**Hand-over after the visit to the barrow maker**

The customer builds traditional wooden wheelbarrows for estates, stables and garden centres. They want a spoked iron wheel that looks right on such a barrow and does a day's work with earth and stone. Rubber tyres are out: they puncture, and they spoil the look.

**Volume and price:** 2,000 wheels a year, at a works cost of no more than 40 dollars each.

**Fit to the barrow (fixed)**
- 450 mm outside diameter, within 5 mm, or the tray sits wrong.
- The wheel turns in two plain greased blocks bolted under the side bars. Each is bored 20.5 mm and is 58 mm long, with 162 mm between their inner faces.
- Total side play 1 to 3 mm.
- Nothing may stand more than 10 mm out of a block, where it would catch shins and gateposts.

**Use**
- Up to 1.5 kN on the wheel, with 450 N sideways at the ground when the barrow is tipped.
- A 3 kN blow anywhere on the tread, as off a kerb, without lasting bend.
- 200 km a year for ten years. One trip in twenty is at the full 1.5 kN, the rest at about half.
- Tread at least 35 mm wide, for planks and soft ground.
- At most 50 N to push on level concrete with 1 kN on the wheel.
- No more than 8 kg, since one person fits it.
- Left out in rain and mud all year. No joint may let water in, and the owner must be able to touch up the finish.

**Our means:** a general metalworking shop with sawing, turning, milling, drilling, presses, bending rolls, sheet work and welding. Outside we have laser cutting, forging, cold heading, galvanising, painting, stockists for bar, tube and bearings, and a sand foundry for iron and aluminium that takes no inserts in its moulds.

The designer's answer:

## What the barrow and the ground ask

The blocks settle the middle of the wheel: it needs a round journal at each end, turning with it, and shoulders that stop it wandering. Three load cases size the rest:

- **Rolling:** 1.5 kN, passing from spoke to spoke on every turn.
- **Tipping:** 1.5 kN with 450 N sideways at 225 mm radius.
- **Kerb:** 3 kN anywhere. Midway between two spokes is the worst place for the rim.

## How to build an iron wheel under 8 kg

| Option | For | Against |
|---|---|---|
| Whole wheel cast | One piece | Thin rim and thick hub cool at different rates, which locks in stress and can pull the spokes |
| Spokes welded to a steel hub | No casting | Puts a weld at the spoke's root, where the side load bends it hard |
| Spokes cast into the hub | The traditional way | Our foundry takes no inserts |
| **Spokes pressed into a cast hub, welded to a rolled hoop** | Each piece suits a cheap process | Needs accurate sockets and spoke ends |

I take the last. Riveting the spokes through the rim also loses. A 12 mm hole takes 30 percent of a 40 mm bar's width where the rim bends over the spoke, and it adds six holes and six rivets to the cost.

## How many spokes, and how thick a rim

Between spokes I treat the rim as a beam fixed at both ends, with moment PL/8. The bar is 40 x 8 mm with 1.5 mm rounded edges, and its section modulus is about 420 mm³. For 6.5 mm bar it would be 276 mm³.

| Spokes | Arc between them | Stress at 3 kN, 6.5 mm bar | Stress at 3 kN, 8 mm bar |
|---|---|---|---|
| 5 | 278 mm | 378 MPa | 248 MPa |
| **6** | 231 mm | 315 MPa | **207 MPa** |
| 8 | 174 mm | 236 MPa | 155 MPa |

The welded seam leaves up to 70 MPa more in the 8 mm bar. Five spokes would then have nothing in hand: with bar rolled 0.5 mm undersize, 282 + 70 = 352 MPa, and S355 yields at 355 MPa. Eight are kinder to the rim, but their 14 mm sockets would run into each other at the bottom of this hub, and two more spokes cost money. Six leave 3.9 mm of iron between sockets at their closest. At 207 + 70 = 277 MPa the bar has to be S355, since S235 and S275 would both bend.

Bar of 6.5 mm would save some 0.65 kg, but it falls just short in the kerb case, as the last section shows. A slim hub makes room for the heavier bar.

## Spokes that stand the tipping load

The spokes are 14.29 mm (9/16 inch) round rod. If one spoke took the whole side load, its root would see 450 N x 186 mm / 273 mm³ = 307 MPa. The closed rim shares the load with the other spokes, and I estimate about 140 MPa with the vertical load added, still to be tested. A 12 mm rod would raise bending stress to 1.7 times as much.

Each spoke sits in a socket 23 mm deep, plus the drill's point. At the rim it flares to a 25 mm foot, which spreads the load and leaves 7.5 mm of bar each side for a 3 mm fillet weld.

## A hub shaped by its sockets

The hub is 78 mm across the belt, enough for the sockets to stop short of an 18 mm bore. A plain 78 mm cylinder would add about 3 kg and break the mass limit. The flanks therefore run in hollow to a 40 mm neck and 37 mm shoulders, where there is little bending to carry: at the neck, the kerb case makes 1,500 N x 76 mm / 6,025 mm³ = 19 MPa. A 46 mm neck would add 0.2 kg, and with rim bar rolled 0.5 mm oversize the wheel would then pass 8 kg. The hub is 160 mm long, which leaves 2 mm of play between the blocks.

Ductile iron suits the press fits. The tightest spoke is 0.085 mm oversize in a 14 mm socket, or 0.6 percent, and grey iron could split.

## Two stubs or one through-axle

A through-axle would fill the bore. Two stubs, each 36 mm deep, leave 88 mm of it open. That space takes the air and retaining compound that each spoke drives ahead of it, through a 5 mm vent at the bottom of its socket. Without the vent, trapped compound could hold a spoke off its seat. One bore reamed right through keeps the stubs in line.

The journals are 20 mm, for the 20.5 mm blocks. In the kerb case each block carries 1.5 kN, with its middle up to 33 mm from the start of the 18.04 mm shank: 1,500 N x 33 mm / 576 mm³ = 86 MPa, well within S235.

Ball bearings aren't needed. Journal friction costs 1,000 N x 0.15 x 10 / 225 = 7 N of push.

## Pieces, materials and processes

| Piece | No. | Material | Process | What it asks of the shape |
|---|---|---|---|---|
| Hub | 1 | Ductile iron | Sand cast solid, faced, bored, drilled and reamed | Thick middle that can be fed; straight through-bore |
| Stub axle | 2 | S235 bright bar, 20 mm | Turned | Journal left at stock diameter |
| Spoke | 6 | C10C wire | Cropped and cold headed | No undercuts; foot only 1.75 wire diameters |
| Rim | 1 | S355 flat bar | Rolled, then butt welded on the wheel | One plain section, no holes |

The 40 dollar aim drives this list. At 12,000 spokes a year, heading dies pay for themselves, and one blow forms the foot and sizes the inner end. The journals need no grinding.

The hub castings and headed spokes are made outside to our drawings, and the welded wheels go out for painting. We buy bar, retaining compound and grease. No catalogue component goes into the wheel, and the blocks belong to the barrow.

## Closing the hoop on the feet

A hoop welded beforehand would have to pass over six feet whose positions vary by tenths of a millimetre. The rim therefore arrives open and takes its size from the spokes.

1. Press in both stubs, wet with retaining compound, until their cones seat.
2. Press in the six spokes, also wet, until they bottom.
3. Spring the open hoop over the feet. Draw it down in a jig that holds it true to the journals.
4. Trim, weld and grind the seam, then weld the feet in opposite pairs. The seam lies 10 degrees from a spoke, clear of the foot and of the hard-worked middle of the span.
5. Mask the running surfaces of the journals and shoulders, blast, and paint the rest with red oxide.
6. Grease the journals and fit the blocks.

The flat feet touch the hoop at two edges and leave up to 0.36 mm elsewhere, which the weld bridges.

## Check against the brief

| Target | Verdict |
|---|---|
| 2,000 a year, 40 dollars | Not costed. Headed spokes, plain bar rim, stock-size journals and six spokes serve it, but prices for material and outside work, and our own shop time, have yet to be added up |
| 450 mm diameter, within 5 mm | Met: 450 mm |
| Side play 1 to 3 mm | Met: 2 mm |
| At most 10 mm out of a block | Met: 7 mm with the wheel hard over |
| Tread at least 35 mm | Met: 40 mm, 37 mm of it flat |
| At most 8 kg | Met: about 7.6 kg with welds and paint, and 7.8 kg if the bar is rolled 0.5 mm oversize |
| 1.5 kN with 450 N sideways | To be tested: rim 103 MPa from the vertical load by the beam sum; spokes estimated |
| 3 kN anywhere | Met in the rim: 306 MPa between spokes, with the seam and bar 0.5 mm undersize, against a yield of 355 MPa. To be tested at the spoke's neck, which has little margin |
| 50 N push | To be tested: 7 N at the journals plus about 20 N rolling resistance |
| Ten years, 2,000 km | To be tested |
| Rain and mud | To be tested: compound seals the sockets and bore, welds close the feet, and the paint can be touched up |

**Weak spots still open**
- **Foot welds.** On a 6.5 mm rim I estimate 540 km at a constant 1.5 kN and 4,300 km at half load. The 8 mm rim bends less, but I claim no more for it untested. The brief's mix uses 100/540 + 1,900/4,300 = 0.63 of their life. A barrow always fully loaded would wear them out early. Their life on the 8 mm rim, side load included, must be worked out before release.
- **Spoke fit.** A headed end varies by 0.025 mm either way, so the fit is set tight enough for the smallest end to hold. The largest makes the iron yield a little round its socket. We still have to work out whether the 3.9 mm wall between sockets stands that.

## A rim thick enough for the kerb

The cooling seam leaves stress in the rim, an estimated 57 MPa in 6.5 mm bar. Added to 315 MPa for a kerb blow between spokes, that makes 372 MPa and passes the 355 MPa yield at the surface.

The hoop is therefore 8 mm bar. Even if the seam's stress grows with the thickness, 207 + 70 = 277 MPa stays below yield, as does 236 + 70 = 306 MPa in bar rolled 0.5 mm undersize. The spoke's neck still has little margin in a kerb blow. Its stress, with the blow at the tread's edge, needs a proper sum before release, and a thicker rod if it would yield.

design.py (build123d, millimetres) builds the pieces and their assembly, and ends with product, the parts list, where each made piece names the folder of its shop programs. Its other words: bodies: what moves as one, the first standing still; joins: how the copies of a body hold; order: each copy with the way it comes from, and how far; show: about six seconds of the product at work; spins: how it spins; part_of: the larger machine; yearly: how many are made in a year; spec: the ratings, loads, sizes and flows of such a product; tolerances: datums, sizes and fits that matter, by piece.

FILE: design.py
"""Six-spoke iron barrow wheel: a cast hub with a stub axle in each end, and steel spokes welded into a hoop."""
from math import asin, atan2, cos, degrees, hypot, radians, sin, sqrt, tan

from build123d import *


# Rim: a hoop of round-edged flat bar
WHEEL_D = 450
RIM_W = 40
RIM_T = 8
RIM_EDGE_R = 1.5
SEAM_ANGLE = 10  # from the first spoke, where rolling bends the hoop least
TREAD_R = WHEEL_D / 2
SEAT_R = TREAD_R - RIM_T

# Hub: a belt for the spokes, hollow flanks, and at each end a shoulder for the barrow's bearing block
HUB_D = 78
HUB_L = 160
BELT_W = 22
BELT_EDGE_R = 10
NECK_D = 40
NECK_Z = 35
FLANK_R = 35
SHOULDER_D = 37
SHOULDER_EDGE_R = 2
# Axles and spokes are pressed into ductile iron, where the old foundries poured grey iron round them
BORE_D = 18  # reamed H7 right through, so that both axles lie in line
SOCKET_D = 14  # reamed H7
SOCKET_DEPTH = 23
VENT_D = 5  # from each socket into the bore, for the air and compound that the spoke drives ahead of it
DRILL_POINT = 118
POINT_SLOPE = 1 / tan(radians(DRILL_POINT / 2))
SOCKET_END_R = HUB_D / 2 - SOCKET_DEPTH

# Spokes: round rod, headed to a flared foot that is welded to the unpierced hoop
SPOKES = 6
SPOKE_D = 14.29  # 9/16 inch
FOOT_D = 25
FOOT_T = 2.5
FLARE_L = 9
FOOT_R = sqrt(SEAT_R ** 2 - (FOOT_D / 2) ** 2)  # the hoop bears on the foot's edge
# The inner end is sized in the die to a plain press fit. It has a lead-in, and a cone that bottoms in the socket
SPOKE_FIT_D = SOCKET_D + 0.06
SPOKE_CONE_DS = (6, 13.2)
LEAD_IN_L = 1.5

# Stub axles: bright bar, whose outer part is the journal
JOURNAL_D = 20  # runs in the barrow's greased plain blocks, bored 20.5
JOURNAL_L = 65
AXLE_END_R = 4
# The shank is pressed in until its cone seats in the mouth of the bore
SHANK_D = BORE_D + 0.04
SHANK_L = 36
SHANK_TIP_D = 17.2
SEAT_ANGLE = 30  # a side
SEAT_L = (JOURNAL_D - BORE_D) / 2 / tan(radians(SEAT_ANGLE))
SHANK_SEAT_L = (JOURNAL_D - SHANK_D) / 2 / tan(radians(SEAT_ANGLE))

WORKING_LOAD = 1500  # newtons
PROOF_LOAD = 3000  # newtons
SIDE_LOAD = 450  # newtons at the tread, as the barrow is tipped

LEAN_TOWARD = -47
TURNED = -6
AXLE_END_Z = HUB_L / 2 + JOURNAL_L
EDGE_R, EDGE_Z = TREAD_R - RIM_EDGE_R, RIM_W / 2 - RIM_EDGE_R
RUN, RISE = EDGE_R - (JOURNAL_D / 2 - AXLE_END_R), (AXLE_END_Z - AXLE_END_R) - EDGE_Z
TILT = atan2(RISE, RUN) + asin((AXLE_END_R - RIM_EDGE_R) / hypot(RUN, RISE))
CENTRE_Z = EDGE_R * sin(TILT) + EDGE_Z * cos(TILT) + RIM_EDGE_R
POSE = Pos(Z=CENTRE_Z) * Rot(Z=LEAN_TOWARD) * Rot(Y=degrees(TILT)) * Rot(Z=TURNED)

# A spoke lies along its own z, with its origin on the wheel's axis; an axle has its origin on the hub's shoulder
SPOKE_PITCH = 360 / SPOKES
SPOKE_PLACES = [Rot(Z=i * SPOKE_PITCH) * Rot(Y=90) for i in range(SPOKES)]
AXLE_PLACES = [Rot(X=angle) * Pos(Z=HUB_L / 2) for angle in (0, 180)]
HANGING = (Align.CENTER, Align.CENTER, Align.MAX)


def make_rim():
    """Rolled hoop about z."""
    # The seam is closed on the wheel: butt welded right through and ground flush
    with BuildPart() as rim:
        with BuildSketch(Plane.XZ.rotated((0, 0, SEAM_ANGLE))):
            with Locations((TREAD_R - RIM_T / 2, 0)):
                RectangleRounded(RIM_T, RIM_W, RIM_EDGE_R)
        revolve(axis=Axis.Z)
    return rim.part


def spoke_outline():
    """Half the outline of a spoke, from its inner end to its foot."""
    cone = [(d / 2, SOCKET_END_R - (SOCKET_D - d) / 2 * POINT_SLOPE) for d in SPOKE_CONE_DS]
    fit = [(SPOKE_FIT_D / 2, SOCKET_END_R + LEAD_IN_L), (SPOKE_FIT_D / 2, HUB_D / 2), (SPOKE_D / 2, HUB_D / 2 + LEAD_IN_L)]
    flare_start, flare_end = (SPOKE_D / 2, FOOT_R - FOOT_T - FLARE_L), (FOOT_D / 2, FOOT_R - FOOT_T)
    with BuildLine() as outline:
        Polyline((0, cone[0][1]), *cone, *fit, flare_start)
        TangentArc(flare_start, flare_end, tangent=(0, 1))
        Polyline(flare_end, (FOOT_D / 2, FOOT_R), (0, FOOT_R))
    return outline.wire()


def make_spoke():
    with BuildPart() as spoke:
        with BuildSketch(Plane.XZ):
            make_face(spoke_outline().close().edges())
        revolve(axis=Axis.Z)
    return spoke.part


def make_axle():
    """One stub: the journal above z = 0, the shank below."""
    corner = (JOURNAL_D / 2, JOURNAL_L)
    with BuildPart() as axle:
        with BuildSketch(Plane.XZ) as section:
            Polygon((0, -SHANK_L), (SHANK_TIP_D / 2, -SHANK_L), (SHANK_D / 2, LEAD_IN_L - SHANK_L), (SHANK_D / 2, -SHANK_SEAT_L),
                    (JOURNAL_D / 2, 0), corner, (0, JOURNAL_L), align=None)
            fillet(section.vertices().sort_by_distance(corner)[0], AXLE_END_R)
        revolve(axis=Axis.Z)
    return axle.part


def hub_body():
    """The hub's outer form."""
    belt, neck, shoulder = (HUB_D / 2, BELT_W / 2), (NECK_D / 2, NECK_Z), (SHOULDER_D / 2, HUB_L / 2)
    with BuildPart() as body:
        with BuildSketch(Plane.XZ) as section:
            Polygon((0, 0), (HUB_D / 2, 0), belt, neck, shoulder, (0, HUB_L / 2), align=None)
            for corner, radius in ((belt, BELT_EDGE_R), (neck, FLANK_R)):
                fillet(section.vertices().sort_by_distance(corner)[0], radius)
            mirror(about=Plane.XZ)
        revolve(axis=Axis.Z)
    return body.part


def make_hub():
    with BuildPart() as hub:
        add(hub_body())
        fillet(hub.faces().filter_by(Plane.XY).edges(), SHOULDER_EDGE_R)
        Hole(BORE_D / 2)
        with Locations(*AXLE_PLACES):
            Cone(BORE_D / 2, JOURNAL_D / 2, SEAT_L, align=HANGING, mode=Mode.SUBTRACT)
        # Spoke sockets, each ending in the drill's point and a vent
        with Locations(*[place * Pos(Z=HUB_D / 2) for place in SPOKE_PLACES]):
            Cylinder(SOCKET_D / 2, SOCKET_DEPTH, align=HANGING, mode=Mode.SUBTRACT)
            Cylinder(VENT_D / 2, HUB_D / 2, align=HANGING, mode=Mode.SUBTRACT)
            with Locations((0, 0, -SOCKET_DEPTH)):
                Cone(0, SOCKET_D / 2, SOCKET_D / 2 * POINT_SLOPE, align=HANGING, mode=Mode.SUBTRACT)
    return hub.part


if __name__ == "__main__":
    axle, spoke = make_axle(), make_spoke()
    assembly = Compound(children=[
        POSE * make_hub(),  # Hub-1
        *[POSE * place * axle for place in AXLE_PLACES],  # Axle
        *[POSE * place * spoke for place in SPOKE_PLACES],  # Spoke
        POSE * make_rim(),  # Rim-1
    ])

RED_OXIDE = "#874a3e paint"
AXLE_NAMES = ["Axle-1", "Axle-2"]
SPOKE_NAMES = [f"Spoke-{i + 1}" for i in range(SPOKES)]
AXLE_WAYS = [list(Plane(POSE * place).z_dir) for place in AXLE_PLACES]
SPOKE_WAYS = [list(Plane(POSE * place).z_dir) for place in SPOKE_PLACES]


def ground_load(newtons, angle, sideways=0):
    """The ground pushes on the tread, so many degrees on from the first spoke."""
    contact = Plane(POSE * Rot(Z=angle) * SPOKE_PLACES[0] * Pos(Z=TREAD_R))
    force = Plane(POSE).z_dir * sideways - contact.z_dir * newtons
    return {"on": "Rim-1", "newtons": round(force.length), "way": list(force.normalized()), "at": list(contact.origin)}


product = {
    "name": "Six-spoke iron barrow wheel",
    "yearly": 2000,
    "part_of": "wheelbarrow",
    "pieces": {
        "Hub": {"folder": "hub", "material": "ductile iron", "finish": RED_OXIDE},
        "Axle": {"folder": "axle", "material": "mild steel S235", "finish": RED_OXIDE},
        "Spoke": {"folder": "spoke", "material": "cold-heading steel C10C", "finish": RED_OXIDE},
        "Rim": {"folder": "rim", "material": "structural steel S355", "finish": RED_OXIDE},
    },
    "bodies": {"wheel": ["Hub-1", *AXLE_NAMES, *SPOKE_NAMES, "Rim-1"]},
    "joins": [
        # Each goes in wet with retaining compound, which seals its hole against rain
        *[[name, "Hub-1", "press"] for name in AXLE_NAMES + SPOKE_NAMES],
        # A 3 mm MIG fillet runs round each foot, and the hoop then shuts the spokes in. The beads are not drawn
        *[[name, "Rim-1", "weld"] for name in SPOKE_NAMES],
    ],
    "tolerances": {
        "Hub": {"features": [{"at": [BORE_D / 2, 0, HUB_L / 2 - SHANK_L / 2], "size": "H7"},
                             *[{"at": list((place * Pos(SOCKET_D / 2, 0, HUB_D / 2 - SOCKET_DEPTH / 2)).position), "size": "H7"}
                               for place in SPOKE_PLACES]]},
        "Axle": {"features": [{"at": [SHANK_D / 2, 0, -SHANK_L / 2], "size": "js7"}]},
        "Spoke": {"features": [{"at": [SPOKE_FIT_D / 2, 0, HUB_D / 2 - SOCKET_DEPTH / 2], "size": [-0.025, 0.025]}]},
    },
    "order": [
        {"put": ["Hub-1"]},
        *[{"put": [name], "from": way, "travel": SHANK_L + 5} for name, way in zip(AXLE_NAMES, AXLE_WAYS)],
        *[{"put": [name], "from": way, "travel": HUB_D / 2} for name, way in zip(SPOKE_NAMES, SPOKE_WAYS)],
        # The hoop is sprung over the feet with its seam open, and takes its size from them: a jig draws it down onto all six
        # and holds it true to the journals. The seam is trimmed and welded first, then the feet in opposite pairs
        {"put": ["Rim-1"], "from": AXLE_WAYS[0], "travel": AXLE_END_Z + RIM_W},
    ],
    "spins": {"axis": AXLE_WAYS[0], "at": [0, 0, CENTRE_Z]},
    "show": [{"move": {"spin": 720}, "seconds": 6, "steady": True}],
    "spec": {
        "use": "outdoor",
        "grams": 7600,
        # Each load meets the tread at a spoke and midway between two. The barrow's blocks bear them at the journals
        "loads": [ground_load(newtons, angle, sideways) for newtons, sideways in ((WORKING_LOAD, SIDE_LOAD), (PROOF_LOAD, 0))
                  for angle in (0, SPOKE_PITCH / 2)],
    },
}
